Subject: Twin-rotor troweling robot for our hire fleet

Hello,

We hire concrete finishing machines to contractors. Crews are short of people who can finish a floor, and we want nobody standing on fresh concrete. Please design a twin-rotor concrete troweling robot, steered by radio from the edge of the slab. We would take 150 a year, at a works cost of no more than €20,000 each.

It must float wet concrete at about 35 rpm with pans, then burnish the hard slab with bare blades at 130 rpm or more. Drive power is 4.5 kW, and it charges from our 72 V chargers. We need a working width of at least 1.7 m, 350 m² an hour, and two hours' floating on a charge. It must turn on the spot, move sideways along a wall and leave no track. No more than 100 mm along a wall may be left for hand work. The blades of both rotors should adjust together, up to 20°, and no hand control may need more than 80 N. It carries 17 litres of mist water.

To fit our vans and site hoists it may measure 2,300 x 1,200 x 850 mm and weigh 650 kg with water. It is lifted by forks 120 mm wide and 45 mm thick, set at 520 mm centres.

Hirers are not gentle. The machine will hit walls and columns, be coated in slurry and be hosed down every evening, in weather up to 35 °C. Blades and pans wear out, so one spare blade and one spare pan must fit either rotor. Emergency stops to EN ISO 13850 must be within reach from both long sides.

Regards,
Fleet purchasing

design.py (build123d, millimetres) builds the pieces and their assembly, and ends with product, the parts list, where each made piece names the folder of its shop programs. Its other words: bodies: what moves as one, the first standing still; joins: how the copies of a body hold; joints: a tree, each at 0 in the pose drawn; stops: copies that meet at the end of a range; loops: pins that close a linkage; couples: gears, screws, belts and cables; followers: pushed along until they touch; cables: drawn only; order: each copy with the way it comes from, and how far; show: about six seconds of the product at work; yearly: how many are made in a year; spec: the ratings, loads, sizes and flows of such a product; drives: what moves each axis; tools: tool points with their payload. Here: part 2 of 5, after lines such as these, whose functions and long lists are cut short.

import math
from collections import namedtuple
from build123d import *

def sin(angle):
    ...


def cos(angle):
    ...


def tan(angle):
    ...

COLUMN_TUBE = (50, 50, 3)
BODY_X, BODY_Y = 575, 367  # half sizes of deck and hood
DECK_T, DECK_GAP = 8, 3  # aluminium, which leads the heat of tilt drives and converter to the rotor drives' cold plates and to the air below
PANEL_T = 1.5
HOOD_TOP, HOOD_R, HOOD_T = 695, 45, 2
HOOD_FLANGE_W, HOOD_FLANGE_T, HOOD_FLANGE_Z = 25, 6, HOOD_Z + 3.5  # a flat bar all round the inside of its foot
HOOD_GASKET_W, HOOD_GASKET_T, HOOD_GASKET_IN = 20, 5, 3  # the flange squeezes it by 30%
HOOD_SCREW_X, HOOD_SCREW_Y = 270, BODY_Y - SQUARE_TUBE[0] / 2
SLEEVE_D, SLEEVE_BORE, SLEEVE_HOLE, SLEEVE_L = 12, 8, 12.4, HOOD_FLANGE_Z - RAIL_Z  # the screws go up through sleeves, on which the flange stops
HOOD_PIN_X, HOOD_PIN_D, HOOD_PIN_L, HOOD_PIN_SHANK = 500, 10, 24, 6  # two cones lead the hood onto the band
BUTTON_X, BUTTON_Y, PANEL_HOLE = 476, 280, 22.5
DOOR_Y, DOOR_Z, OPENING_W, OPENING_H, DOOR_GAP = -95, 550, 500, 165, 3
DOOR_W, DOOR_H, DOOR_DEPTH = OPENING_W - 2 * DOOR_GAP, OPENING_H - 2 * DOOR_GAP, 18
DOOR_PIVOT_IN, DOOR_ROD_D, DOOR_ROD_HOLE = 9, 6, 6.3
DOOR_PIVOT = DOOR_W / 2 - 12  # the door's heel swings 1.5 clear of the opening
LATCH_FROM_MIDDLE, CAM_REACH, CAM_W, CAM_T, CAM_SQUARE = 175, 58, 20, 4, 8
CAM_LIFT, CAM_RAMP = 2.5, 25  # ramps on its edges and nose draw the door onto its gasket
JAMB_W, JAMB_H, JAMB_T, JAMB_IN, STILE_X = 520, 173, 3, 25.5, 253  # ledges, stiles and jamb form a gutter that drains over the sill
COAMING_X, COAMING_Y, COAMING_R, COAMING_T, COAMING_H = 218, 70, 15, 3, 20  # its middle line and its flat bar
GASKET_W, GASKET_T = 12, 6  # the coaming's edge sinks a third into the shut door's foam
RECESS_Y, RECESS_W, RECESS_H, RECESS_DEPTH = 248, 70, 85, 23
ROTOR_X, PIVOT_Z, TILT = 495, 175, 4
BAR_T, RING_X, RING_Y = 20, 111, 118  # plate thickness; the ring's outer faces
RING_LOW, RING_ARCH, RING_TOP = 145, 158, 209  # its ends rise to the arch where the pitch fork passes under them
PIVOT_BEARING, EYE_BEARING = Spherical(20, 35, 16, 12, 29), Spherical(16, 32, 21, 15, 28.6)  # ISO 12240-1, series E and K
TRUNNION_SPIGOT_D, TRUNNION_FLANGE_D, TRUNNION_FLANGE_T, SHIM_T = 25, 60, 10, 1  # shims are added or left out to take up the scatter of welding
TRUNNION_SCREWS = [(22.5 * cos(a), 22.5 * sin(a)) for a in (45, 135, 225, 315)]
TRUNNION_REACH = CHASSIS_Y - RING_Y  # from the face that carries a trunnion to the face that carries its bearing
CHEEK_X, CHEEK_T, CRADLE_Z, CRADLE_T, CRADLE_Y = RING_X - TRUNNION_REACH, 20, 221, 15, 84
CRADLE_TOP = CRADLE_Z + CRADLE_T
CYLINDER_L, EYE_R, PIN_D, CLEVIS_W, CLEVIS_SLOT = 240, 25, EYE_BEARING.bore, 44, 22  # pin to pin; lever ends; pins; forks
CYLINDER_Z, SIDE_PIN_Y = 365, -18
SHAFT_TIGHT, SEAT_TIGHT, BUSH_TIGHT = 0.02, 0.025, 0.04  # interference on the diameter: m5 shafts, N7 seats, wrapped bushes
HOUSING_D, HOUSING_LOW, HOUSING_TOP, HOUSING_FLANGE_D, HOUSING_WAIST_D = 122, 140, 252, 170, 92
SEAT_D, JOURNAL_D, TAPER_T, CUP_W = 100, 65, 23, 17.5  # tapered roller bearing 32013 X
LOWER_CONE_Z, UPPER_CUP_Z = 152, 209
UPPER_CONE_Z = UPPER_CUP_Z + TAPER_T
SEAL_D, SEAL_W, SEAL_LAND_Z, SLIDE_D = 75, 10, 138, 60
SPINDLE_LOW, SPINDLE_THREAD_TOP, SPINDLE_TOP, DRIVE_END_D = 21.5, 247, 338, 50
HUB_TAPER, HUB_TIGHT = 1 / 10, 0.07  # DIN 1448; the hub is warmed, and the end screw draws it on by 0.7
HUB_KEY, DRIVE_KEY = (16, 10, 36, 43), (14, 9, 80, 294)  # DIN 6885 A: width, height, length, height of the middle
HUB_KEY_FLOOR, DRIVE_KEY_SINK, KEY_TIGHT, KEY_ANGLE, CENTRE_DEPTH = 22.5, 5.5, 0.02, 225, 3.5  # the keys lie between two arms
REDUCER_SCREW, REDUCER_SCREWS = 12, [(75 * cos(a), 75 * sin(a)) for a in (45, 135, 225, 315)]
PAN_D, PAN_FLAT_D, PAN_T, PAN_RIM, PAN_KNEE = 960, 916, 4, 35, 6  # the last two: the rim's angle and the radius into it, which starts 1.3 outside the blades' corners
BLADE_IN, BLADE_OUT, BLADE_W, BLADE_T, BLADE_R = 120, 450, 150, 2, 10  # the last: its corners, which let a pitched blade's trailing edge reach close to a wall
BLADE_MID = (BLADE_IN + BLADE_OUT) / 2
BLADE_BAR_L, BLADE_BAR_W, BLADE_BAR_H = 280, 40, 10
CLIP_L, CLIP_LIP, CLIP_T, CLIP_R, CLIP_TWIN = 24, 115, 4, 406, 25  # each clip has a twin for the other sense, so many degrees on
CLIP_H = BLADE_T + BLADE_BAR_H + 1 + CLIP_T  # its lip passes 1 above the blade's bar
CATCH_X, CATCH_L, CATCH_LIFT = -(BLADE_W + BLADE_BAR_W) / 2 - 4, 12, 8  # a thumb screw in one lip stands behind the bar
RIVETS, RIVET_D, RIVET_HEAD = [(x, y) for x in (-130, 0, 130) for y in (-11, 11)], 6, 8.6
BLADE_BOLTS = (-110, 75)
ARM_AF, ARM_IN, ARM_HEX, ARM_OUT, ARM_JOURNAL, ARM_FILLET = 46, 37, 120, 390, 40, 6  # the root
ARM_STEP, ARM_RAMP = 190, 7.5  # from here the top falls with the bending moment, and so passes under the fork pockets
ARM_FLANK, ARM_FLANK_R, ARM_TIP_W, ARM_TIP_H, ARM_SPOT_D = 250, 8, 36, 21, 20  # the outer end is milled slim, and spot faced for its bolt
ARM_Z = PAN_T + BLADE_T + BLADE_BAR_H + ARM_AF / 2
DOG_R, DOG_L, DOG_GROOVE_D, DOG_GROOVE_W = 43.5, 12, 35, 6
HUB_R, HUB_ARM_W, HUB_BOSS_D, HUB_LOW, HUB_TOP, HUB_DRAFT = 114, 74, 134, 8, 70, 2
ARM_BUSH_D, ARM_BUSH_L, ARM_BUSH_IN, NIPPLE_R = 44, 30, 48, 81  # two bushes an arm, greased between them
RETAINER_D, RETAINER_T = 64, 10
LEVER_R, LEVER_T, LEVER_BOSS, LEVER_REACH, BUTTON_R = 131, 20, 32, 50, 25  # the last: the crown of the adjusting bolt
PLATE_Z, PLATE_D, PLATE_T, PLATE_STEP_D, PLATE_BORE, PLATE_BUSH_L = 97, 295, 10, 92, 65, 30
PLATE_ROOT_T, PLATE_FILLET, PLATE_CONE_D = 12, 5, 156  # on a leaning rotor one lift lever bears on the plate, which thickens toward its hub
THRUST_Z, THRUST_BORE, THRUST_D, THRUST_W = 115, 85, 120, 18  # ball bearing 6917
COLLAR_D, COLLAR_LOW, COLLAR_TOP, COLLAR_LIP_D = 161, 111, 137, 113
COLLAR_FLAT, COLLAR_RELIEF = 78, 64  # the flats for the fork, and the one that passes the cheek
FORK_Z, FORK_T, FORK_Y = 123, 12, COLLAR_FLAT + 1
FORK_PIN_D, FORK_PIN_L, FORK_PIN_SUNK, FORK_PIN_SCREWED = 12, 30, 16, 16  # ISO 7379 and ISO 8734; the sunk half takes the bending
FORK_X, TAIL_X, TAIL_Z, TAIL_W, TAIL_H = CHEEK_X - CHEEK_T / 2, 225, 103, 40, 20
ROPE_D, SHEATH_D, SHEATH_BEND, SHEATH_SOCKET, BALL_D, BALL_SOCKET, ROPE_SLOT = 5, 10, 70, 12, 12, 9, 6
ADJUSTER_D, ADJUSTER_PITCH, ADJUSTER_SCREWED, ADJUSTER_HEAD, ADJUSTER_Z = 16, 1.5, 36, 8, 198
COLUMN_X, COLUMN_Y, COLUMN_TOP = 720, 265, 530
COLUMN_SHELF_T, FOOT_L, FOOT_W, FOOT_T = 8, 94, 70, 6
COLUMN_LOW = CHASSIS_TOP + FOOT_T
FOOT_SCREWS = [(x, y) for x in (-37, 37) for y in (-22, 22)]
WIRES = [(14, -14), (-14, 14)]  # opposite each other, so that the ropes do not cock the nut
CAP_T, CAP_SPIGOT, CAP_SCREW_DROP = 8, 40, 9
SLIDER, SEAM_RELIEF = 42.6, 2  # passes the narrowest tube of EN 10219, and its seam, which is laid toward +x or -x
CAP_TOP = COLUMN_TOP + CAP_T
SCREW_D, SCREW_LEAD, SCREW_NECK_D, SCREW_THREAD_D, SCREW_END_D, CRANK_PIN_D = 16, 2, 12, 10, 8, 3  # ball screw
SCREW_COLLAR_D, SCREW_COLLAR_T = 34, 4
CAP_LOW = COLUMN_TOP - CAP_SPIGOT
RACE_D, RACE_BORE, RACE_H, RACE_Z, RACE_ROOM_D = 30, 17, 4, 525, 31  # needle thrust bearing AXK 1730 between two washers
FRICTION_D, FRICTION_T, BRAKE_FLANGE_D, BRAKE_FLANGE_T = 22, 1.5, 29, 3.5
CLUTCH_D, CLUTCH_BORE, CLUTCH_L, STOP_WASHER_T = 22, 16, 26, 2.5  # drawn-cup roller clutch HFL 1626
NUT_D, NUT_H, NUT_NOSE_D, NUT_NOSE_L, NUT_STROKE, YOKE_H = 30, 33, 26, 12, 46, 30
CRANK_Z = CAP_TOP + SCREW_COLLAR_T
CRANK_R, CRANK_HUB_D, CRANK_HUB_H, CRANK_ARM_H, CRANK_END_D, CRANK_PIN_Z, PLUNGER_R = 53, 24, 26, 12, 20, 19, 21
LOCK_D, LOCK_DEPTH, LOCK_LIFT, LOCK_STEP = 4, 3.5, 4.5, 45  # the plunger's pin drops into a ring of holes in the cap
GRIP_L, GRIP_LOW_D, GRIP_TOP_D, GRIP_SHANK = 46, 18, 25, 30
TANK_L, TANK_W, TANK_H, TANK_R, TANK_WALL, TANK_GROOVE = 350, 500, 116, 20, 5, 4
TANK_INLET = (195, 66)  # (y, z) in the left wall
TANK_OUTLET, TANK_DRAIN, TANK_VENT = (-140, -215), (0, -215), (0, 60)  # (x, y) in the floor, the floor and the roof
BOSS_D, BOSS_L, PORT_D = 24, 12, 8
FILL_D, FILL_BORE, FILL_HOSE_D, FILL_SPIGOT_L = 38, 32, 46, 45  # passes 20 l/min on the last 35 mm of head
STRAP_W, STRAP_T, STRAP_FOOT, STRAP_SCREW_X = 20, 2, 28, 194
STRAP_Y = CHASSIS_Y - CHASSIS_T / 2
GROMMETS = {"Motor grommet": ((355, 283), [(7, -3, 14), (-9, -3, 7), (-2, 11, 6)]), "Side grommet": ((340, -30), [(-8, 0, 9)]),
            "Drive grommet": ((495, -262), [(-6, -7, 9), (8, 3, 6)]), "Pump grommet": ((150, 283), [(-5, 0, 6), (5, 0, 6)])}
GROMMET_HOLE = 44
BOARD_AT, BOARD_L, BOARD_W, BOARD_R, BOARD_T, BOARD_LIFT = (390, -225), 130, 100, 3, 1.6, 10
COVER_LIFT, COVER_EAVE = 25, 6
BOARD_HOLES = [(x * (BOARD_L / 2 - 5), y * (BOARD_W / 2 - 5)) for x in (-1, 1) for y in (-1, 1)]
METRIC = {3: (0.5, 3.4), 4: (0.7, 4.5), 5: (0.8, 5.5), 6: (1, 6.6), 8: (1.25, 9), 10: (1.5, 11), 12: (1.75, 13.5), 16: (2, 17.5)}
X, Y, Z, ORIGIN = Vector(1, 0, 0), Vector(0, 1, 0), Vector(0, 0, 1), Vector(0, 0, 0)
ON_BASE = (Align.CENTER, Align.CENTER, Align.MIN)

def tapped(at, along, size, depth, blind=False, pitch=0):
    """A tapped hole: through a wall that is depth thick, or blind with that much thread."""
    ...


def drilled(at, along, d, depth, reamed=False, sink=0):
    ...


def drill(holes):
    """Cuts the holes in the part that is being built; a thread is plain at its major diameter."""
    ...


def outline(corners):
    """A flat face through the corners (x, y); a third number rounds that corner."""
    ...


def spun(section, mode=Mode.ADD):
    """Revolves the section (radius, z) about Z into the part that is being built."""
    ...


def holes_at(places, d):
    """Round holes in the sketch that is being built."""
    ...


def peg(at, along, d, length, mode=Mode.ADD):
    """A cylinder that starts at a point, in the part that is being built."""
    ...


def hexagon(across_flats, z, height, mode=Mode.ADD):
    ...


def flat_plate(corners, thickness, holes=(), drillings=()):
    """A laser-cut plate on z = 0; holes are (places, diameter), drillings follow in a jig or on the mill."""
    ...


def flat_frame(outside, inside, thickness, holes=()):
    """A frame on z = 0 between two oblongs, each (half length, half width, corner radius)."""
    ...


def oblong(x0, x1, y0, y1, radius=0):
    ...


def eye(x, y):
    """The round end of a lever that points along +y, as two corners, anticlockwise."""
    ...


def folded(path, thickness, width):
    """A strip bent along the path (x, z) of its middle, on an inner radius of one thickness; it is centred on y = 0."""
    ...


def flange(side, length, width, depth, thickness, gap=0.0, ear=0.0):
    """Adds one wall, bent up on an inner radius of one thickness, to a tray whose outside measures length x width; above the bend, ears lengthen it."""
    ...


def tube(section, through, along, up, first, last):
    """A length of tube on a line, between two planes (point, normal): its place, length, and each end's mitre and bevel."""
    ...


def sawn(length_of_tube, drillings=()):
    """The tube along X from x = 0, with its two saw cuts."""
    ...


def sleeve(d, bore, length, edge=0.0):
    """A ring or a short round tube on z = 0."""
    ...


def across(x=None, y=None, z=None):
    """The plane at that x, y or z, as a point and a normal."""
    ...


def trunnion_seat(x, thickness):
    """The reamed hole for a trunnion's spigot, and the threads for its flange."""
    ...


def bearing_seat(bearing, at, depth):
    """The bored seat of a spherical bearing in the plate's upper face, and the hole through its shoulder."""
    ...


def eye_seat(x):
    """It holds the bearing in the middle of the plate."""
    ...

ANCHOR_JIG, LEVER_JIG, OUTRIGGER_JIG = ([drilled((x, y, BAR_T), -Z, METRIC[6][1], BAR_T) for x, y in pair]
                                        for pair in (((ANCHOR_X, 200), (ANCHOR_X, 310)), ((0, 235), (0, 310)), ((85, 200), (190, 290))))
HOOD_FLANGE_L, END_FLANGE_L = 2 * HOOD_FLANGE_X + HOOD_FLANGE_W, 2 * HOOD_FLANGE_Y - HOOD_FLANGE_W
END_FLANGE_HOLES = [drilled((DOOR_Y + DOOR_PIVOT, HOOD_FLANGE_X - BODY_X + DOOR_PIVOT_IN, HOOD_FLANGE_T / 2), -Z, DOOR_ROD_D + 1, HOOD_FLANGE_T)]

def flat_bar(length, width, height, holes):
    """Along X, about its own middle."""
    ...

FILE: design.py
def make_end_flange():
    return flat_bar(END_FLANGE_L, HOOD_FLANGE_W, HOOD_FLANGE_T, END_FLANGE_HOLES)


def make_door():
    """A shallow channel; its outer face is z = 0, its hinge edge is toward +x."""
    with BuildPart() as part:
        with BuildSketch():
            Rectangle(DOOR_W, DOOR_H - 4 * PANEL_T)
            holes_at([(-LATCH_FROM_MIDDLE, 0)], PANEL_HOLE)
        extrude(amount=PANEL_T)
        for side in (90, 270):
            flange(side, DOOR_W, DOOR_H, DOOR_DEPTH, PANEL_T)
        drill([drilled((DOOR_PIVOT, DOOR_H / 2, DOOR_PIVOT_IN), -Y, DOOR_ROD_HOLE, DOOR_H)])
    return part.part


def make_door_ledge():
    """Stiffens the opening above and below, and carries the hinge rod; y = 0 is the hood's outer face."""
    return flat_plate(oblong(-JAMB_W / 2, JAMB_W / 2, HOOD_T, JAMB_IN, 1), HOOD_T, [([(DOOR_PIVOT, DOOR_PIVOT_IN)], DOOR_ROD_HOLE)])


def make_door_stile():
    """Shuts the gutter at each end, between the ledges."""
    return flat_plate(oblong(-OPENING_H / 2, OPENING_H / 2, HOOD_T, JAMB_IN), HOOD_T)


def round_coaming(out):
    """The oblong that lies so far outside the coaming's middle line."""
    return COAMING_X + out, COAMING_Y + out, COAMING_R + out


def make_door_jamb():
    """The gutter's back wall; the latch's cam turns in behind it."""
    return flat_frame((JAMB_W / 2, JAMB_H / 2, 2), round_coaming(-COAMING_T / 2), JAMB_T)


def make_door_coaming():
    """One half of the rim round the jamb's window; the halves are butt welded."""
    whole = flat_frame(round_coaming(COAMING_T / 2), round_coaming(-COAMING_T / 2), COAMING_H)
    with BuildPart() as part:
        add(whole)
        split(bisect_by=Plane.YZ)
    return part.part


def make_door_gasket():
    return flat_frame(round_coaming(GASKET_W / 2), round_coaming(-GASKET_W / 2), GASKET_T)


def make_hood_gasket():
    x, y = BODY_X - HOOD_GASKET_IN, BODY_Y - HOOD_GASKET_IN
    punched = [(way * at, -way * HOOD_SCREW_Y) for way in (1, -1) for at in (-HOOD_SCREW_X, HOOD_SCREW_X, HOOD_PIN_X)]
    return flat_frame((x, y, 1), (x - HOOD_GASKET_W, y - HOOD_GASKET_W, 1), HOOD_GASKET_T, [(punched, SLEEVE_D)])


ROD_L = OPENING_H + 2 * HOOD_T  # across both ledges; an E-clip sits beyond each
ROD_END = [(DOOR_ROD_D / 2, 0.2), (2.5, 0.2), (2.5, 1), (DOOR_ROD_D / 2, 1), (DOOR_ROD_D / 2, 3.4), (DOOR_ROD_D / 2 - 0.6, 4), (0, 4)]
DOOR_ROD = [(r, -z) for r, z in reversed(ROD_END)] + [(r, ROD_L + z) for r, z in ROD_END]


def make_latch_cam():
    with BuildPart() as part:
        with BuildSketch():
            add(outline(oblong(-CAM_W / 2, CAM_REACH, -CAM_W / 2, CAM_W / 2, 7)))
            RectangleRounded(CAM_SQUARE + 0.3, CAM_SQUARE + 0.3, 0.3, mode=Mode.SUBTRACT)
        extrude(amount=CAM_T)
        for turn, edge in ((0, CAM_REACH), (90, CAM_W / 2), (270, CAM_W / 2)):
            ramp = outline([(edge, 0), (edge, CAM_LIFT), (edge - CAM_LIFT / tan(CAM_RAMP), 0)])
            extrude(Rot(0, 0, turn) * Plane.XZ.location * ramp, CAM_REACH, both=True, mode=Mode.SUBTRACT)
    return part.part


RECESS_OUTSIDE = (RECESS_W + 2 * PANEL_T, RECESS_H + 2 * PANEL_T, RECESS_DEPTH + PANEL_T)
RECESS_EAR = PANEL_T - 0.1  # the walls meet corner to corner, and are welded shut there


def make_recess_box():
    with BuildPart() as part:
        with BuildSketch():
            Rectangle(RECESS_OUTSIDE[0] - 4 * PANEL_T, RECESS_OUTSIDE[1] - 4 * PANEL_T)
            holes_at([(0, 0)], PANEL_HOLE)
        extrude(amount=PANEL_T)
        for side in (0, 90, 180, 270):
            flange(side, *RECESS_OUTSIDE, PANEL_T, gap=2 * PANEL_T, ear=RECESS_EAR)
    return part.part


# ======== Gimbal: upright plates are drawn with y as the height above the slab

TRUNNION_SEAT = trunnion_seat(0, BAR_T)
RING_SEAT, CHEEK_SEAT = (bearing_seat(PIVOT_BEARING, (0, PIVOT_Z, thickness), PIVOT_BEARING.ring_w) for thickness in (BAR_T, CHEEK_T))
RING_INSIDE = RING_X - BAR_T
SIDE_ANCHOR_Y = SIDE_PIN_Y + CYLINDER_L
LEVER_EYE, OUTRIGGER_EYE, MAST_EYE = eye_seat(0), eye_seat(SIDE_ANCHOR_Y), eye_seat(SIDE_PIN_Y)
# The outrigger's trunnion comes from its underside
OUTRIGGER_SEAT = [hole._replace(at=hole.at - Z * BAR_T, along=Z) for hole in TRUNNION_SEAT]


def make_ring_side():
    return flat_plate(oblong(-RING_INSIDE, RING_INSIDE, RING_LOW, RING_TOP), BAR_T, drillings=RING_SEAT)


def make_ring_lever():
    """The ring's other side, with the lever that the drive-tilt cylinder pushes."""
    return flat_plate([(-RING_INSIDE, RING_LOW), (RING_INSIDE, RING_LOW), (RING_INSIDE, RING_TOP), (50, RING_TOP, 35), (EYE_R, CYLINDER_Z - 35, 30),
                       *eye(0, CYLINDER_Z), (-EYE_R, CYLINDER_Z - 35, 30), (-50, RING_TOP, 35), (-RING_INSIDE, RING_TOP)], BAR_T,
                      drillings=RING_SEAT + LEVER_EYE + LEVER_JIG)


RING_END_FOOT = [(-RING_Y, RING_ARCH, 2), (-68, RING_ARCH, 20), (-35, RING_LOW, 20), (35, RING_LOW, 20), (68, RING_ARCH, 20), (RING_Y, RING_ARCH, 2)]


def make_ring_end():
    return flat_plate(RING_END_FOOT + [(RING_Y, RING_TOP, 2), (-RING_Y, RING_TOP, 2)], BAR_T, drillings=TRUNNION_SEAT)


def make_ring_outrigger():
    """The ring's inner end, with the arm that reaches over the chassis plate to hold the side-tilt cylinder."""
    return flat_plate([*RING_END_FOOT, (RING_Y, 232, 12), (SIDE_ANCHOR_Y + EYE_R, 285, 25), *eye(SIDE_ANCHOR_Y, CYLINDER_Z),
                       (SIDE_ANCHOR_Y - EYE_R, 318, 10), (66, 268, 25), (50, RING_TOP, 8), (-RING_Y, RING_TOP, 2)], BAR_T,
                      drillings=OUTRIGGER_SEAT + OUTRIGGER_EYE + OUTRIGGER_JIG)


MAST_FOOT = (-62, 22)
CRADLE_HOLES = [*[tapped((x, y, CRADLE_T), -Z, REDUCER_SCREW, CRADLE_T) for x, y in REDUCER_SCREWS],
                tapped((TAIL_X, 0, CRADLE_T), -Z, ADJUSTER_D, CRADLE_T, pitch=ADJUSTER_PITCH)]


def make_cradle_plate():
    """Carries the spindle housing; its tongue holds the pitch cable's adjuster, its tab the mast."""
    heel, tab = -CHEEK_X - 3, -RING_X - 6
    return flat_plate([(tab, -CRADLE_Y, 4), (-heel, -CRADLE_Y, 20), (TAIL_X + 20, -18, 10), (TAIL_X + 20, 18, 10), (-heel, CRADLE_Y, 20), (heel, CRADLE_Y, 6),
                       (heel, MAST_FOOT[1] + 6, 8), (tab, MAST_FOOT[1] + 6, 4)], CRADLE_T, [([(0, 0)], HOUSING_D + 0.6)], CRADLE_HOLES)


def make_inner_cheek():
    return flat_plate([(-30, RING_LOW, 15), (30, RING_LOW, 15), (COLLAR_FLAT, CRADLE_Z), (-COLLAR_FLAT, CRADLE_Z)], CHEEK_T, drillings=CHEEK_SEAT)


# The counterbore and the M10 thread for each of the fork's shoulder screws
FORK_SEATS = [(drilled((way * COLLAR_FLAT, FORK_Z, CHEEK_T / 2), -way * X, FORK_PIN_D, FORK_PIN_SUNK),
               tapped((way * (COLLAR_FLAT - FORK_PIN_SUNK), FORK_Z, CHEEK_T / 2), -way * X, 10, FORK_PIN_SCREWED + 3, blind=True)) for way in (-1, 1)]


def make_outer_cheek():
    """Reaches down to be the pitch fork's pivot."""
    low = FORK_Z - 12
    return flat_plate([(-COLLAR_FLAT, low, 2), (COLLAR_FLAT, low, 2), (COLLAR_FLAT, CRADLE_Z), (-COLLAR_FLAT, CRADLE_Z)], CHEEK_T,
                      drillings=[*CHEEK_SEAT, *FORK_SEATS[0], *FORK_SEATS[1]])


def make_cradle_mast():
    return flat_plate([(MAST_FOOT[0], CRADLE_TOP), (MAST_FOOT[1], CRADLE_TOP), (SIDE_PIN_Y + EYE_R, CYLINDER_Z - 35, 30), *eye(SIDE_PIN_Y, CYLINDER_Z),
                       (SIDE_PIN_Y - EYE_R, CYLINDER_Z - 35, 30)], BAR_T, drillings=MAST_EYE)


# A flanged pin: the flange bears on z = 0, the spigot sits in a reamed hole, and the journal's cone finds the bearing
TRUNNION_SHOULDER = (PIVOT_BEARING.ball_w - PIVOT_BEARING.ring_w) / 2 - TRUNNION_REACH - SHIM_T
TRUNNION_TIP, TRUNNION_R, SPIGOT_R = TRUNNION_SHOULDER - PIVOT_BEARING.ball_w - 3, PIVOT_BEARING.bore / 2 - 0.015, TRUNNION_SPIGOT_D / 2 - 0.015
TRUNNION = [(0, TRUNNION_TIP), (TRUNNION_R - 2, TRUNNION_TIP), (TRUNNION_R, TRUNNION_TIP + 3), (TRUNNION_R, TRUNNION_SHOULDER), (SPIGOT_R - 0.5, TRUNNION_SHOULDER),
            (SPIGOT_R, TRUNNION_SHOULDER + 1), (SPIGOT_R, 0, 1.2), (TRUNNION_FLANGE_D / 2 - 0.5, 0), (TRUNNION_FLANGE_D / 2, 0.5),
            (TRUNNION_FLANGE_D / 2, TRUNNION_FLANGE_T - 0.5), (TRUNNION_FLANGE_D / 2 - 0.5, TRUNNION_FLANGE_T), (0, TRUNNION_FLANGE_T)]
TRUNNION_HOLES = [drilled((x, y, TRUNNION_FLANGE_T), -Z, METRIC[8][1], TRUNNION_FLANGE_T) for x, y in TRUNNION_SCREWS]


def make_trunnion():
    with BuildPart() as part:
        spun(TRUNNION)
        drill(TRUNNION_HOLES)
    return part.part


def make_trunnion_shim():
    with BuildPart() as part:
        with BuildSketch():
            Circle(TRUNNION_FLANGE_D / 2)
            holes_at([(0, 0)], TRUNNION_SPIGOT_D + 3)
            holes_at(TRUNNION_SCREWS, METRIC[8][1])
        extrude(amount=SHIM_T)
    return part.part


PIN_R, PIN_GRIP, PIN_HEAD_R = PIN_D / 2 - 0.025, CLEVIS_W + 0.3, 11
PIN_CLIP = (12, 23, 1.3)  # DIN 6799: groove, outside, thickness
CLEVIS_PIN = [(0, -4), (PIN_HEAD_R - 0.5, -4), (PIN_HEAD_R, -3.5), (PIN_HEAD_R, 0), (PIN_R, 0), (PIN_R, PIN_GRIP), (PIN_CLIP[0] / 2, PIN_GRIP),
              (PIN_CLIP[0] / 2, PIN_GRIP + 1.4), (PIN_R, PIN_GRIP + 1.4), (PIN_R, PIN_GRIP + 4), (PIN_R - 1, PIN_GRIP + 5), (0, PIN_GRIP + 5)]


def turned(section):
    with BuildPart() as part:
        spun(section)
    return part.part


def make_clevis_pin():
    return turned(CLEVIS_PIN)


def make_door_rod():
    return turned(DOOR_ROD)


# ======== Spindle: z is the height above the slab

LOWER_CUP_Z = LOWER_CONE_Z + TAPER_T
HOUSING_OUTSIDE = [(HOUSING_D / 2 - 1, HOUSING_LOW), (HOUSING_D / 2, HOUSING_LOW + 1), (HOUSING_D / 2, CRADLE_TOP), (HOUSING_FLANGE_D / 2 - 0.5, CRADLE_TOP),
                   (HOUSING_FLANGE_D / 2, CRADLE_TOP + 0.5), (HOUSING_FLANGE_D / 2, HOUSING_TOP - 0.5), (HOUSING_FLANGE_D / 2 - 0.5, HOUSING_TOP)]
SEAT_R = (SEAT_D - SEAT_TIGHT) / 2
HOUSING_INSIDE = [(SEAT_R + 1, HOUSING_TOP), (SEAT_R, HOUSING_TOP - 1), (SEAT_R, UPPER_CUP_Z), (HOUSING_WAIST_D / 2, UPPER_CUP_Z),
                  (HOUSING_WAIST_D / 2, LOWER_CUP_Z), (SEAT_R, LOWER_CUP_Z), (SEAT_R, HOUSING_LOW + 1), (SEAT_R + 1, HOUSING_LOW)]
HOUSING_HOLES = [drilled((x, y, HOUSING_TOP), -Z, METRIC[REDUCER_SCREW][1], HOUSING_TOP - CRADLE_TOP) for x, y in REDUCER_SCREWS]


def make_spindle_housing():
    with BuildPart() as part:
        spun(HOUSING_OUTSIDE + HOUSING_INSIDE)
        drill(HOUSING_HOLES)
    return part.part


SLIDE_R, JOURNAL_R, DRIVE_END_R = SLIDE_D / 2 - 0.03, JOURNAL_D / 2, DRIVE_END_D / 2 - 0.015
CONE_SEAT_R, RELIEF_Z, RELIEF_W = (JOURNAL_D + SHAFT_TIGHT) / 2, UPPER_CONE_Z - 2, 4


def taper_r(z):
    """The hub's seat runs out into the plain shaft, without a shoulder."""
    return SLIDE_R - (HUB_TOP - z) * HUB_TAPER / 2


SPINDLE = [(0, SPINDLE_LOW), (taper_r(SPINDLE_LOW) - 1, SPINDLE_LOW), (taper_r(SPINDLE_LOW + 1), SPINDLE_LOW + 1), (SLIDE_R, HUB_TOP),
           (SLIDE_R, SEAL_LAND_Z, 6), (SEAL_D / 2 - 0.5, SEAL_LAND_Z), (SEAL_D / 2, SEAL_LAND_Z + 1), (SEAL_D / 2, LOWER_CONE_Z - 1), (SEAL_D / 2 - 0.5, LOWER_CONE_Z),
           (CONE_SEAT_R, LOWER_CONE_Z, 1.5), (CONE_SEAT_R, RELIEF_Z), (JOURNAL_R - 1.5, RELIEF_Z), (JOURNAL_R - 1.5, RELIEF_Z + RELIEF_W), (JOURNAL_R, RELIEF_Z + RELIEF_W),
           (JOURNAL_R, SPINDLE_THREAD_TOP - 1.5), (JOURNAL_R - 1.5, SPINDLE_THREAD_TOP), (DRIVE_END_R, SPINDLE_THREAD_TOP, 2), (DRIVE_END_R, SPINDLE_TOP - 1),
           (DRIVE_END_R - 1, SPINDLE_TOP), (0, SPINDLE_TOP)]
SPINDLE_HOLES = [tapped((0, 0, SPINDLE_LOW), Z, 16, 33, blind=True)]
KEY_SEATS = [(HUB_KEY, HUB_KEY_FLOOR), (DRIVE_KEY, DRIVE_END_D / 2 - DRIVE_KEY_SINK)]  # each key, and the radius of its floor


def make_spindle():
    with BuildPart() as part:
        spun(SPINDLE)
        spun([(0, SPINDLE_TOP - CENTRE_DEPTH), (CENTRE_DEPTH * tan(30), SPINDLE_TOP), (0, SPINDLE_TOP)], Mode.SUBTRACT)
        drill(SPINDLE_HOLES)
        for (width, height, length, z), floor in KEY_SEATS:
            with BuildSketch(Plane((floor, 0, z), x_dir=Z, z_dir=X)):
                SlotOverall(length, width - KEY_TIGHT)
            extrude(amount=height, mode=Mode.SUBTRACT)
    return part.part


# ======== Rotor ========

HUB_MIDDLE, HUB_FILLET, HUB_BORE_END, HUB_END_D = (HUB_LOW + HUB_TOP) / 2, 12, ARM_IN - 1, ARM_JOURNAL + 1
HUB_RECESS_D, HUB_RECESS_TOP, HUB_KEYWAY = RETAINER_D + 2, SPINDLE_LOW - 1, HUB_KEY_FLOOR + HUB_KEY[1] + 0.3
HUB_INSIDE = [(SLIDE_R + 0.5, HUB_TOP), *[(taper_r(z) - HUB_TIGHT / 2, z) for z in (HUB_TOP - 0.5, HUB_RECESS_TOP)]]
QUARTERS = (0, 90, 180, 270)
ARM_WAYS = [Vector(cos(angle), sin(angle)) for angle in QUARTERS]
# For each arm: its dog-point screw from below, its grease nipple from the side
HUB_TAPS = [hole for out in ARM_WAYS for hole in (
    tapped(out * DOG_R + Z * HUB_LOW, Z, 8, ARM_Z - HUB_LOW - HUB_END_D / 2 + 1),
    tapped(out * NIPPLE_R + Z.cross(out) * HUB_ARM_W / 2 + Z * ARM_Z, out.cross(Z), 6, (HUB_ARM_W - ARM_BUSH_D) / 2 + 1))]


def hub_casting(stock):
    """The cross as it is cast, with stock on its top, bottom and ends; it parts at half its height."""
    with BuildPart() as part:
        with BuildSketch(Plane.XY.offset(HUB_MIDDLE)) as plan:
            Circle(HUB_BOSS_D / 2)
            for angle in (0, 90):
                Rectangle(2 * (HUB_R + stock + 1), HUB_ARM_W, rotation=angle)
            fillet(plan.vertices().filter_by(lambda v: math.hypot(v.X, v.Y) < HUB_R), HUB_FILLET)
        extrude(amount=HUB_TOP - HUB_MIDDLE + stock, taper=HUB_DRAFT)
        mirror(about=Plane.XY.offset(HUB_MIDDLE))
    return part.part

def make_spider_hub():
    with BuildPart() as part:
        add(hub_casting(0))
        Box(2 * HUB_R, 2 * HUB_R, 4 * HUB_TOP, mode=Mode.INTERSECT)
        spun([(0, HUB_TOP), *HUB_INSIDE, (HUB_RECESS_D / 2, HUB_RECESS_TOP), (HUB_RECESS_D / 2, HUB_LOW), (0, HUB_LOW)], Mode.SUBTRACT)
        extrude(Pos(0, 0, HUB_RECESS_TOP) * Rot(0, 0, KEY_ANGLE) * outline(oblong(0, HUB_KEYWAY, -HUB_KEY[0] / 2, HUB_KEY[0] / 2)), HUB_TOP, mode=Mode.SUBTRACT)
        for out in ARM_WAYS:
            mouth = out * HUB_R + Z * ARM_Z
            drill([drilled(mouth, -out, HUB_END_D, HUB_R - HUB_BORE_END), drilled(mouth, -out, ARM_BUSH_D, HUB_R - ARM_BUSH_IN, sink=ARM_BUSH_D + 1)])
        drill(HUB_TAPS)
    return part.part


HUB_SCREW_HEAD, RETAINER_SINK = 33.6, 34  # ISO 10642 M16
RETAINER_HOLES = [drilled(ORIGIN, Z, METRIC[16][1], RETAINER_T, sink=RETAINER_SINK)]


def make_hub_retainer():
    with BuildPart() as part:
        Cylinder(RETAINER_D / 2, RETAINER_T, align=ON_BASE)
        drill(RETAINER_HOLES)
    return part.part


ARM_R = ARM_JOURNAL / 2 - 0.03
ARM_TURNED = [(0, ARM_IN), (ARM_R - 1, ARM_IN), (ARM_R, ARM_IN + 1), (ARM_R, DOG_R - DOG_GROOVE_W / 2), (DOG_GROOVE_D / 2, DOG_R - DOG_GROOVE_W / 2),
              (DOG_GROOVE_D / 2, DOG_R + DOG_GROOVE_W / 2), (ARM_R, DOG_R + DOG_GROOVE_W / 2), (ARM_R, ARM_HEX, ARM_FILLET),
              (ARM_R + ARM_FILLET + 1, ARM_HEX)]
ARM_HOLES = [drilled((0, ARM_AF / 2, BLADE_MID + r), -Y, METRIC[8][1], ARM_AF) for r in BLADE_BOLTS]
ARM_TIP_TOP = ARM_TIP_H - ARM_AF / 2
ARM_SPOT = drilled(ARM_HOLES[1].at, -Y, ARM_SPOT_D, ARM_AF - ARM_TIP_H)


def make_blade_arm():
    """Hexagon bar along z, which is the distance from the rotor's axis; +y is up."""
    beyond = ARM_OUT + 1
    with BuildPart() as part:
        hexagon(ARM_AF, ARM_IN, ARM_OUT - ARM_IN)
        spun(ARM_TURNED + [(ARM_TURNED[-1][0], beyond), (0, beyond)], Mode.INTERSECT)
        split(bisect_by=Plane((0, ARM_AF / 2, ARM_STEP), z_dir=(0, cos(ARM_RAMP), sin(ARM_RAMP))), keep=Keep.BOTTOM)
        for way in (-1, 1):
            flank = outline([(way * ARM_TIP_W / 2, ARM_FLANK, ARM_FLANK_R), (way * ARM_AF, ARM_FLANK), (way * ARM_AF, beyond), (way * ARM_TIP_W / 2, beyond)])
            extrude(Plane.XZ * flank, ARM_AF, both=True, mode=Mode.SUBTRACT)
        drill([ARM_SPOT, *ARM_HOLES])
    return part.part


LEVER_FINGER = 18  # the finger's top, above the arm's axis
LEVER_SET = Vector(-cos(30), sin(30), 0)
LEVER_HOLES = [tapped((LEVER_REACH, LEVER_FINGER, LEVER_T / 2), -Y, 12, LEVER_FINGER),
               tapped(LEVER_SET * LEVER_BOSS + Z * LEVER_T / 2, -LEVER_SET, 8, LEVER_BOSS - ARM_AF / 2)]


def make_lift_lever():
    with BuildPart() as part:
        with BuildSketch() as side:
            Circle(LEVER_BOSS)
            add(outline(oblong(0, LEVER_REACH + 13, 0, LEVER_FINGER, 3)))
            fillet(side.vertices().filter_by(lambda v: 10 < v.X < LEVER_BOSS + 1), 6)
            RegularPolygon(ARM_AF / 2 + 0.2, 6, major_radius=False, mode=Mode.SUBTRACT)
        extrude(amount=LEVER_T)
        drill(LEVER_HOLES)
    return part.part


BLADE_HOLES = [drilled((x, y, 0), Z, RIVET_D + 0.1, BLADE_T, sink=RIVET_HEAD) for x, y in RIVETS]


def make_blade():
    """Reversible, so that one blade serves both rotors."""
    x, y = (BLADE_OUT - BLADE_IN) / 2, BLADE_W / 2
    return flat_plate(oblong(-x, x, -y, y, BLADE_R), BLADE_T, drillings=BLADE_HOLES)


BLADE_BAR_HOLES = ([drilled((x, y, BLADE_BAR_H / 2), -Z, RIVET_D + 0.1, BLADE_BAR_H, sink=RIVET_HEAD) for x, y in RIVETS]
                   + [tapped((x, 0, BLADE_BAR_H / 2), -Z, 8, BLADE_BAR_H) for x in BLADE_BOLTS])


def make_blade_bar():
    return flat_bar(BLADE_BAR_L, BLADE_BAR_W, BLADE_BAR_H, BLADE_BAR_HOLES)


THRUST_TOP, THRUST_SHAFT_R, THRUST_SEAT_R = THRUST_Z + THRUST_W, (THRUST_BORE + SHAFT_TIGHT) / 2, (THRUST_D - SEAT_TIGHT) / 2
PLATE_OUTSIDE = [(PLATE_D / 2 - 1, PLATE_Z), (PLATE_D / 2, PLATE_Z + 1), (PLATE_D / 2, PLATE_Z + PLATE_T - 1), (PLATE_D / 2 - 1, PLATE_Z + PLATE_T),
                 (PLATE_CONE_D / 2, PLATE_Z + PLATE_T), (PLATE_STEP_D / 2 + PLATE_FILLET + 1, PLATE_Z + PLATE_ROOT_T),
                 (PLATE_STEP_D / 2, PLATE_Z + PLATE_ROOT_T, PLATE_FILLET), (PLATE_STEP_D / 2, THRUST_Z), (THRUST_SHAFT_R, THRUST_Z, 1),
                 (THRUST_SHAFT_R, THRUST_TOP - 0.6), (THRUST_SHAFT_R - 0.6, THRUST_TOP)]
PLATE_INSIDE = [(PLATE_BORE / 2 + 0.6, THRUST_TOP), (PLATE_BORE / 2, THRUST_TOP - 0.6), (PLATE_BORE / 2, PLATE_Z)]


def make_pressure_plate():
    """It lies on the four adjusting bolts, which carry it round."""
    with BuildPart() as part:
        spun(PLATE_OUTSIDE + PLATE_INSIDE)
    return part.part


COLLAR_OUTSIDE = [(COLLAR_D / 2 - 0.6, COLLAR_LOW), (COLLAR_D / 2, COLLAR_LOW + 0.6), (COLLAR_D / 2, COLLAR_TOP - 0.6), (COLLAR_D / 2 - 0.6, COLLAR_TOP)]
COLLAR_INSIDE = [(COLLAR_LIP_D / 2, COLLAR_TOP), (COLLAR_LIP_D / 2, THRUST_TOP), (THRUST_SEAT_R, THRUST_TOP), (THRUST_SEAT_R, COLLAR_LOW + 1), (THRUST_SEAT_R + 1, COLLAR_LOW)]
COLLAR_SEATS = [drilled((0, way * COLLAR_FLAT, FORK_Z), -way * Y, FORK_PIN_D - SEAT_TIGHT, FORK_PIN_SUNK) for way in (-1, 1)]


def make_thrust_collar():
    with BuildPart() as part:
        spun(COLLAR_OUTSIDE + COLLAR_INSIDE)
        extrude(outline(oblong(-COLLAR_D, COLLAR_RELIEF, -COLLAR_FLAT, COLLAR_FLAT)), 2 * COLLAR_TOP, mode=Mode.INTERSECT)
        drill(COLLAR_SEATS)
    return part.part


FORK_HOLES = [drilled((FORK_X, FORK_Z, FORK_T), -Z, FORK_PIN_D + 0.1, FORK_T, reamed=True)]


def make_fork_arm():
    """Its open jaw pushes the collar's pin down when the cable lifts its tail; the short lower prong stays 3.5 off the pressure plate at full pitch."""
    low, tail, jaw = FORK_Z - 11.5, TAIL_X + TAIL_W / 2 + 4, FORK_PIN_D + 0.4
    with BuildPart() as part:
        with BuildSketch():
            add(outline([(-8, FORK_Z), (-8, low, 2), (132, low, 30), (TAIL_X - 25, TAIL_Z - 14, 30), (tail, TAIL_Z - 14, 4), (tail, TAIL_Z + 14, 4),
                         (135, FORK_Z + 9, 40), (FORK_X + 10, FORK_Z + 20, 30), (FORK_X - 20, FORK_Z + 20, 30), (-14, FORK_Z + 16, 5), (-14, FORK_Z)]))
            with Locations((1 - jaw, FORK_Z)):
                SlotCenterToCenter(2 * jaw, jaw, mode=Mode.SUBTRACT)
        extrude(amount=FORK_T)
        drill(FORK_HOLES)
    return part.part


def make_fork_bar():
    """The rope slides in through the slot, and its ball swivels in the socket underneath; +x is outward."""
    with BuildPart() as part:
        Box(TAIL_W, 2 * FORK_Y, TAIL_H, align=ON_BASE)
        drill([drilled(ORIGIN, Z, BALL_D + 0.2, BALL_SOCKET)])
        with BuildSketch():
            with Locations((TAIL_W / 2, 0)):
                SlotCenterToCenter(TAIL_W, ROPE_SLOT)
        extrude(amount=TAIL_H, mode=Mode.SUBTRACT)
    return part.part


def pan_inside():
    """The inner face: its middle, the knee where the rim leaves the flat, and the rim's edge."""
    edge = PAN_D / 2 - PAN_T * sin(PAN_RIM)
    return [(0, PAN_T), (PAN_FLAT_D / 2, PAN_T), (edge, PAN_T + (edge - PAN_FLAT_D / 2) * tan(PAN_RIM))]


def make_float_pan():
    middle, knee, edge = pan_inside()
    return turned([(0, 0), (knee[0] + PAN_T * tan(PAN_RIM / 2), 0, PAN_KNEE + PAN_T), (edge[0] + PAN_T * sin(PAN_RIM), edge[1] - PAN_T * cos(PAN_RIM)),
                   edge, (*knee, PAN_KNEE), middle])


CLIP_PATH = [(CLIP_T / 2, 0), (CLIP_T / 2, CLIP_H - CLIP_T / 2), (CLIP_T - CLIP_LIP, CLIP_H - CLIP_T / 2)]
CLIP_HOLES = [tapped((CATCH_X, 0, CLIP_H), -Z, 6, CLIP_T)]


def make_pan_clip():
    """The blade's leading edge drives its leg; its lip reaches over the end of the blade's bar, and holds the pan when the machine is lifted."""
    strip = folded(CLIP_PATH, CLIP_T, CLIP_L)
    with BuildPart() as part:
        add(strip)
        drill(CLIP_HOLES)
    return part.part


# ======== Pitch column: z is the height above the slab ========

COLUMN = tube(COLUMN_TUBE, (0, 0, 0), Z, Y, across(z=COLUMN_LOW), across(z=COLUMN_TOP))
COLUMN_HOLES = [drilled((COLUMN.length - CAP_SCREW_DROP, 0, COLUMN_TUBE[1] / 2), -Z, METRIC[4][1], COLUMN_TUBE[1])]
FOOT_HOLES = [tapped((x, y, FOOT_T), -Z, 12, FOOT_T, pitch=1) for x, y in WIRES]


def make_column():
    return sawn(COLUMN, COLUMN_HOLES)


def make_column_foot():
    return flat_plate(oblong(-FOOT_L / 2, FOOT_L / 2, -FOOT_W / 2, FOOT_W / 2, 6), FOOT_T, [(FOOT_SCREWS, METRIC[6][1])], FOOT_HOLES)


CAP_R, SLIDER_R, CAP_BORE = 4.5, 4, RACE_BORE + 0.5
CLUTCH_SEAT = drilled((0, 0, CAP_LOW), Z, CLUTCH_D - SEAT_TIGHT, CLUTCH_L, sink=CLUTCH_D + 1)
CAP_HOLES = [tapped((0, way * SLIDER / 2, COLUMN_TOP - CAP_SCREW_DROP), -way * Y, 4, 7.5, blind=True) for way in (-1, 1)]
LOCK_HOLES = [drilled((PLUNGER_R * cos(a), PLUNGER_R * sin(a), CAP_TOP), -Z, LOCK_D + 0.2, LOCK_DEPTH + 0.5) for a in range(0, 360, LOCK_STEP)]


def slider_plan():
    """What goes into the column, from above."""
    with BuildSketch() as plan:
        RectangleRounded(SLIDER, SLIDER, SLIDER_R)
        holes_at([(way * (SLIDER / 2 - SEAM_RELIEF + 14), 0) for way in (-1, 1)], 28)
    return plan.sketch


def make_column_cap():
    with BuildPart() as part:
        with BuildSketch(Plane.XY.offset(COLUMN_TOP)):
            RectangleRounded(*COLUMN_TUBE[:2], CAP_R)
        extrude(amount=CAP_T)
        extrude(Pos(0, 0, COLUMN_TOP) * slider_plan(), -CAP_SPIGOT)
        drill([drilled((0, 0, CAP_TOP), -Z, CAP_BORE, CAP_T + CAP_SPIGOT), drilled((0, 0, CAP_TOP), -Z, RACE_ROOM_D, CAP_TOP - RACE_Z, sink=RACE_ROOM_D + 1),
               CLUTCH_SEAT, *CAP_HOLES, *LOCK_HOLES])
    return part.part


RACE_TOP = RACE_Z + RACE_H
BRAKE_LOW, BRAKE_TOP, BRAKE_R, BRAKE_BORE = CAP_LOW + 0.5, RACE_TOP + BRAKE_FLANGE_T, CLUTCH_BORE / 2 - 0.005, SCREW_NECK_D + 0.2
BRAKE_OUTSIDE = [(BRAKE_R - 0.6, BRAKE_LOW), (BRAKE_R, BRAKE_LOW + 1), (BRAKE_R, RACE_Z - 3), (RACE_BORE / 2 - 0.08, RACE_Z - 2), (RACE_BORE / 2 - 0.08, RACE_TOP, 0.6),
                 (BRAKE_FLANGE_D / 2, RACE_TOP), (BRAKE_FLANGE_D / 2, BRAKE_TOP)]


def make_brake_sleeve():
    """Its shank is the roller clutch's race; its flange stands on the thrust bearing and bears the friction washer."""
    return turned([(BRAKE_BORE / 2, BRAKE_LOW), *BRAKE_OUTSIDE, (BRAKE_BORE / 2, BRAKE_TOP)])


def make_friction_washer():
    return sleeve(FRICTION_D, SCREW_NECK_D + 0.4, FRICTION_T)


FRICTION_TOP = BRAKE_TOP + FRICTION_T
SCREW_COLLAR = [(FRICTION_D / 2 + 0.5, FRICTION_TOP), (FRICTION_D / 2 + 1, FRICTION_TOP + 0.5), (FRICTION_D / 2 + 1, CAP_TOP + 0.5), (SCREW_COLLAR_D / 2, CAP_TOP + 0.5),
                (SCREW_COLLAR_D / 2, CRANK_Z - 1), (SCREW_COLLAR_D / 2 - 1, CRANK_Z)]
SCREW_COLLAR_HOLES = [tapped((0, 0, CRANK_Z), -Z, SCREW_THREAD_D, CRANK_Z - FRICTION_TOP, pitch=1)]


def make_screw_collar():
    """Hangs the screw on the friction washer, and roofs the brake. It is drawn down on the shoulder of the screw's neck, and the washer's drag tightens it."""
    with BuildPart() as part:
        spun([(0, FRICTION_TOP), *SCREW_COLLAR, (0, CRANK_Z)])
        drill(SCREW_COLLAR_HOLES)
    return part.part


NIPPLE_D, NIPPLE_L, WIRE_HOLE, END_WASHER_D, END_WASHER_T = 10, 18, 5.5, 22, 5
YOKE_HOLES = [tapped((0, 0, YOKE_H), -Z, NUT_NOSE_D, YOKE_H, pitch=1.5)]


def make_rope_yoke():
    """Sits on the ball nut's nose, and the column keeps it from turning; each rope slides in from the side, and its nipple sits in a counterbore."""
    with BuildPart() as part:
        extrude(slider_plan(), YOKE_H)
        drill(YOKE_HOLES)
        with Locations(*[(x, y, YOKE_H) for x, y in WIRES]):
            CounterBoreHole(WIRE_HOLE / 2, NIPPLE_D / 2 + 0.1, NIPPLE_L)
        with Locations(*[(x + math.copysign(SLIDER / 4, x), y) for x, y in WIRES]):
            Box(SLIDER / 2, WIRE_HOLE, YOKE_H, align=ON_BASE, mode=Mode.SUBTRACT)
    return part.part


def make_end_washer():
    return sleeve(END_WASHER_D, METRIC[6][1], END_WASHER_T)


CRANK_PIN_HOLE = [drilled((0, CRANK_HUB_D / 2, CRANK_PIN_Z), -Y, CRANK_PIN_D, CRANK_HUB_D)]


def crank_plan():
    """The arm from above: two circles and their common tangents."""
    hub, end = CRANK_HUB_D / 2, CRANK_END_D / 2
    angle = math.degrees(math.acos((hub - end) / CRANK_R))
    with BuildSketch() as plan:
        Circle(hub)
        with Locations((CRANK_R, 0)):
            Circle(end)
        add(outline([(hub * cos(angle), -hub * sin(angle)), (CRANK_R + end * cos(angle), -end * sin(angle)),
                     (CRANK_R + end * cos(angle), end * sin(angle)), (hub * cos(angle), hub * sin(angle))]))
    return plan.sketch


def make_crank():
    with BuildPart() as part:
        extrude(crank_plan(), CRANK_ARM_H)
        Cylinder(CRANK_HUB_D / 2, CRANK_HUB_H, align=ON_BASE)
        drill([drilled((0, 0, CRANK_HUB_H), -Z, SCREW_END_D, CRANK_HUB_H), *CRANK_PIN_HOLE,
               *[tapped((r, 0, CRANK_ARM_H), -Z, 6, CRANK_ARM_H) for r in (PLUNGER_R, CRANK_R)]])
    return part.part


GRIP_OUTSIDE = [(GRIP_LOW_D / 2, 0), (GRIP_TOP_D / 2, GRIP_SHANK), (GRIP_TOP_D / 2, GRIP_L - 2), (GRIP_TOP_D / 2 - 2, GRIP_L)]
GRIP_INSIDE = [(7, GRIP_L), (7, GRIP_SHANK - 0.4), (4.1, GRIP_SHANK - 0.4), (4.1, 0)]


def make_grip():
    return turned(GRIP_OUTSIDE + GRIP_INSIDE)


# ======== Water tank and board

TANK_HOLES = [*[drilled((x, y, 0), Z, PORT_D, TANK_WALL + 1) for x, y in (TANK_OUTLET, TANK_DRAIN)], drilled((*TANK_VENT, TANK_H), -Z, PORT_D, TANK_WALL + 1),
              drilled((-TANK_L / 2, *TANK_INLET), X, FILL_BORE, TANK_WALL + 1)]


def tank_body(inset):
    """The tank's outside, or the room in it; grooves across top and bottom stiffen it, and two of them seat the straps."""
    with BuildPart() as part:
        with Locations((0, 0, TANK_H / 2)):
            Box(TANK_L - 2 * inset, TANK_W - 2 * inset, TANK_H - 2 * inset)
        fillet(part.edges(), TANK_R - inset)
        half, floor = STRAP_W / 2 + 1 + inset * tan(22.5), TANK_H / 2 - TANK_GROOVE - inset
        groove = outline([(-half, floor), (half, floor), (half + 10, floor + 10), (-half - 10, floor + 10)])
        for y, turn in ((-STRAP_Y, 0), (0, 0), (STRAP_Y, 0), (-STRAP_Y / 2, 180), (STRAP_Y / 2, 180)):
            extrude(Plane.YZ * Pos(y, TANK_H / 2) * Rot(0, 0, turn) * groove, TANK_L, both=True, mode=Mode.SUBTRACT)
    return part.part


def make_water_tank():
    outside, room = tank_body(0), tank_body(TANK_WALL)
    with BuildPart() as part:
        add(outside)
        add(room, mode=Mode.SUBTRACT)
        drill(TANK_HOLES)
    return part.part


STRAP_X, STRAP_TOP = TANK_L / 2 + STRAP_T / 2, TANK_H - TANK_GROOVE + STRAP_T / 2
STRAP_PATH = [(-STRAP_X - STRAP_FOOT, STRAP_T / 2), (-STRAP_X, STRAP_T / 2), (-STRAP_X, STRAP_TOP), (STRAP_X, STRAP_TOP), (STRAP_X, STRAP_T / 2),
              (STRAP_X + STRAP_FOOT, STRAP_T / 2)]


def make_tank_strap():
    strip = folded(STRAP_PATH, STRAP_T, STRAP_W)
    with BuildPart() as part:
        add(strip)
        drill([drilled((x, 0, STRAP_T), -Z, METRIC[6][1], STRAP_T) for x in (-STRAP_SCREW_X, STRAP_SCREW_X)])
    return part.part


def make_controller_board():
    return flat_plate(oblong(-BOARD_L / 2, BOARD_L / 2, -BOARD_W / 2, BOARD_W / 2, BOARD_R), BOARD_T, [(BOARD_HOLES, 3.2)])


def make_board_cover():
    """Keeps drips off the board while a door is open."""
    x, y = BOARD_L / 2 + COVER_EAVE, BOARD_W / 2 + COVER_EAVE
    return flat_plate(oblong(-x, x, -y, y, 5), PANEL_T, [(BOARD_HOLES, METRIC[3][1])])


# ======== Standard parts: a screw bears on z = 0 and points to -z ========

def shank(d, length):
    tip = min(0.6, d / 8)
    return [(0, -length), (d / 2 - tip, -length), (d / 2, tip - length)]


def make_cap_screw(d, length):
    """ISO 4762."""
    head, key = {3: (5.5, 2.5), 4: (7, 3), 5: (8.5, 4), 6: (10, 5), 8: (13, 6), 10: (16, 8), 12: (18, 10)}[d]
    with BuildPart() as part:
        spun(shank(d, length) + [(d / 2, 0), (head / 2, 0), (head / 2, 0.9 * d), (head / 2 - 0.1 * d, d), (0, d)])
        hexagon(key, 0.45 * d, d, Mode.SUBTRACT)
    return part.part


def make_button_screw(d, length):
    """ISO 7380."""
    with BuildPart() as part:
        spun(shank(d, length) + [(d / 2, 0), (0.95 * d, 0), (0.95 * d, 0.08 * d), (0.75 * d, 0.35 * d), (0.4 * d, 0.55 * d), (0, 0.55 * d)])
        hexagon(0.6 * d, 0.2 * d, d, Mode.SUBTRACT)
    return part.part


def make_countersunk_screw(d, length, head):
    """ISO 10642."""
    with BuildPart() as part:
        spun(shank(d, length) + [(d / 2, (d - head) / 2), (head / 2, 0), (0, 0)])
        hexagon(0.625 * d, -0.3 * d, d, Mode.SUBTRACT)
    return part.part


def make_thumb_screw():
    """DIN 653 M6."""
    return turned(shank(6, CATCH_L) + [(3, 0), (11.5, 0), (12, 0.5), (12, 4.5), (11.5, 5), (0, 5)])


def make_hexagon_bolt(length):
    """ISO 4017 M8."""
    with BuildPart() as part:
        spun(shank(8, length) + [(4, 0), (0, 0)])
        hexagon(13, 0, 5.3)
    return part.part


def make_set_screw(d, length, dog=0):
    """ISO 4026, or ISO 4028 with a dog point; z = 0 is its top."""
    with BuildPart() as part:
        spun(([(0, -length), (2.75, -length), (2.75, dog - length), (d / 2, dog - length)] if dog else shank(d, length)) + [(d / 2, 0), (0, 0)])
        hexagon(d / 2, -0.35 * d, d, Mode.SUBTRACT)
    return part.part


def make_shoulder_screw(d, shoulder, size, screwed, head):
    """z = 0 is the face that its shoulder seats on."""
    with BuildPart() as part:
        spun(shank(size, screwed) + [(size / 2, 0), (d / 2, 0), (d / 2, shoulder), (head / 2, shoulder), (head / 2, shoulder + 0.7 * d), (0, shoulder + 0.7 * d)])
        hexagon(d / 2, shoulder + 0.3 * d, d, Mode.SUBTRACT)
    return part.part


def make_nut(d, across_flats, height):
    with BuildPart() as part:
        hexagon(across_flats, 0, height)
        peg(ORIGIN, Z, d, height, Mode.SUBTRACT)
    return part.part


def make_e_clip(groove, outside, thickness):
    """DIN 6799, open toward +x."""
    with BuildPart() as part:
        with BuildSketch():
            Circle(outside / 2)
            Circle(groove / 2, mode=Mode.SUBTRACT)
            with Locations((outside / 2, 0)):
                Rectangle(outside, 0.85 * groove, mode=Mode.SUBTRACT)
        extrude(amount=thickness)
    return part.part


def make_pin(d, length):
    return turned([(0, 0), (d / 2 - 0.5, 0), (d / 2, 0.5), (d / 2, length - 0.5), (d / 2 - 0.5, length), (0, length)])


def make_key(key):
    width, height, length, _ = key
    with BuildPart() as part:
        with BuildSketch():
            SlotOverall(length, width)
        extrude(amount=height)
    return part.part


def make_rivet():
    """As set, flush at both ends."""
    grip, cone = BLADE_T + BLADE_BAR_H, (RIVET_HEAD - RIVET_D) / 2
    return turned([(0, 0), (RIVET_HEAD / 2, 0), (RIVET_D / 2, cone), (RIVET_D / 2, grip - cone), (RIVET_HEAD / 2, grip), (0, grip)])


def make_adjusting_bolt():
    """M12 with a hardened, crowned head; the origin is the centre of the crown's sphere."""
    with BuildPart() as part:
        Sphere(BUTTON_R)
        peg(Z * (BUTTON_R - 6), Z, 26, 7, Mode.INTERSECT)
        hexagon(18, BUTTON_R - 16, 10)
        spun(shank(12, 36) + [(6, BUTTON_R - 16), (0, BUTTON_R - 16)])
    return part.part


def make_fitting(d, screwed, across_flats, head, tail_d, tail, bore=0.0):
    """A thread below z = 0, a hexagon, and a tail above it: barbs, nipples, adjusters, standoffs."""
    with BuildPart() as part:
        spun(shank(d, screwed) + [(d / 2, 0), (0, 0)])
        hexagon(across_flats, 0, head)
        if tail:
            peg(Z * head, Z, tail_d, tail)
        if bore:
            peg(-Z * screwed, Z, bore, screwed + head + tail, Mode.SUBTRACT)
    return part.part


def make_standoff(height):
    with BuildPart() as part:
        add(make_fitting(3, 6, 5.5, height, 0, 0))
        peg(Z * height, -Z, 3, 7, Mode.SUBTRACT)
    return part.part


def make_cable_adjuster():
    """The sheath sits in a socket in its threaded end."""
    with BuildPart() as part:
        add(make_fitting(ADJUSTER_D, ADJUSTER_SCREWED, 22, ADJUSTER_HEAD, 0, 0, bore=ROPE_SLOT))
        peg(-Z * ADJUSTER_SCREWED, Z, SHEATH_D + 0.2, SHEATH_SOCKET, Mode.SUBTRACT)
    return part.part


FERRULE_HEAD = 6


def make_cable_ferrule():
    with BuildPart() as part:
        add(make_fitting(12, 10, 17, FERRULE_HEAD, 14, SHEATH_SOCKET, bore=ROPE_SLOT))
        peg(Z * FERRULE_HEAD, Z, SHEATH_D + 0.2, SHEATH_SOCKET, Mode.SUBTRACT)
    return part.part


def make_hub_cap():
    """Keeps concrete out of the hub screw's socket."""
    r = HUB_RECESS_D / 2 + 0.15
    return turned([(0, 0), (r, 0), (r, 9), (r - 0.4, 10), (r - 0.9, 10), (r - 0.9, 1.2), (0, 1.2)])


def make_deck_grommet(name):
    """Its lips pinch the deck, and it grips each cable in a bore of its own."""
    r, lip, pinch = GROMMET_HOLE / 2 + 0.2, 3, 0.6
    with BuildPart() as part:
        spun([(0, -lip), (r + 2, -lip), (r + 2, pinch), (r, pinch), (r, DECK_T - pinch), (r + lip, DECK_T - pinch), (r + lip, DECK_T + lip), (0, DECK_T + lip)])
        for x, y, d in GROMMETS[name][1]:
            peg((x, y, -lip), Z, d, DECK_T + 2 * lip, Mode.SUBTRACT)
    return part.part


def make_grommet(hole, bore, wall):
    r, lip = hole / 2, 3
    return turned([(bore / 2, -lip, 1.5), (r + 2, -lip), (r + 2, 0), (r, 0), (r, wall), (r + lip, wall), (r + lip, wall + lip), (bore / 2, wall + lip, 1.5)])


def make_tank_boss():
    """Spin-welded to the tank at z = 0; its thread is a brass insert."""
    return turned([(PORT_D / 2, 0), (BOSS_D / 2, 0), (BOSS_D / 2, BOSS_L), (6, BOSS_L), (6, 3), (PORT_D / 2, 3)])
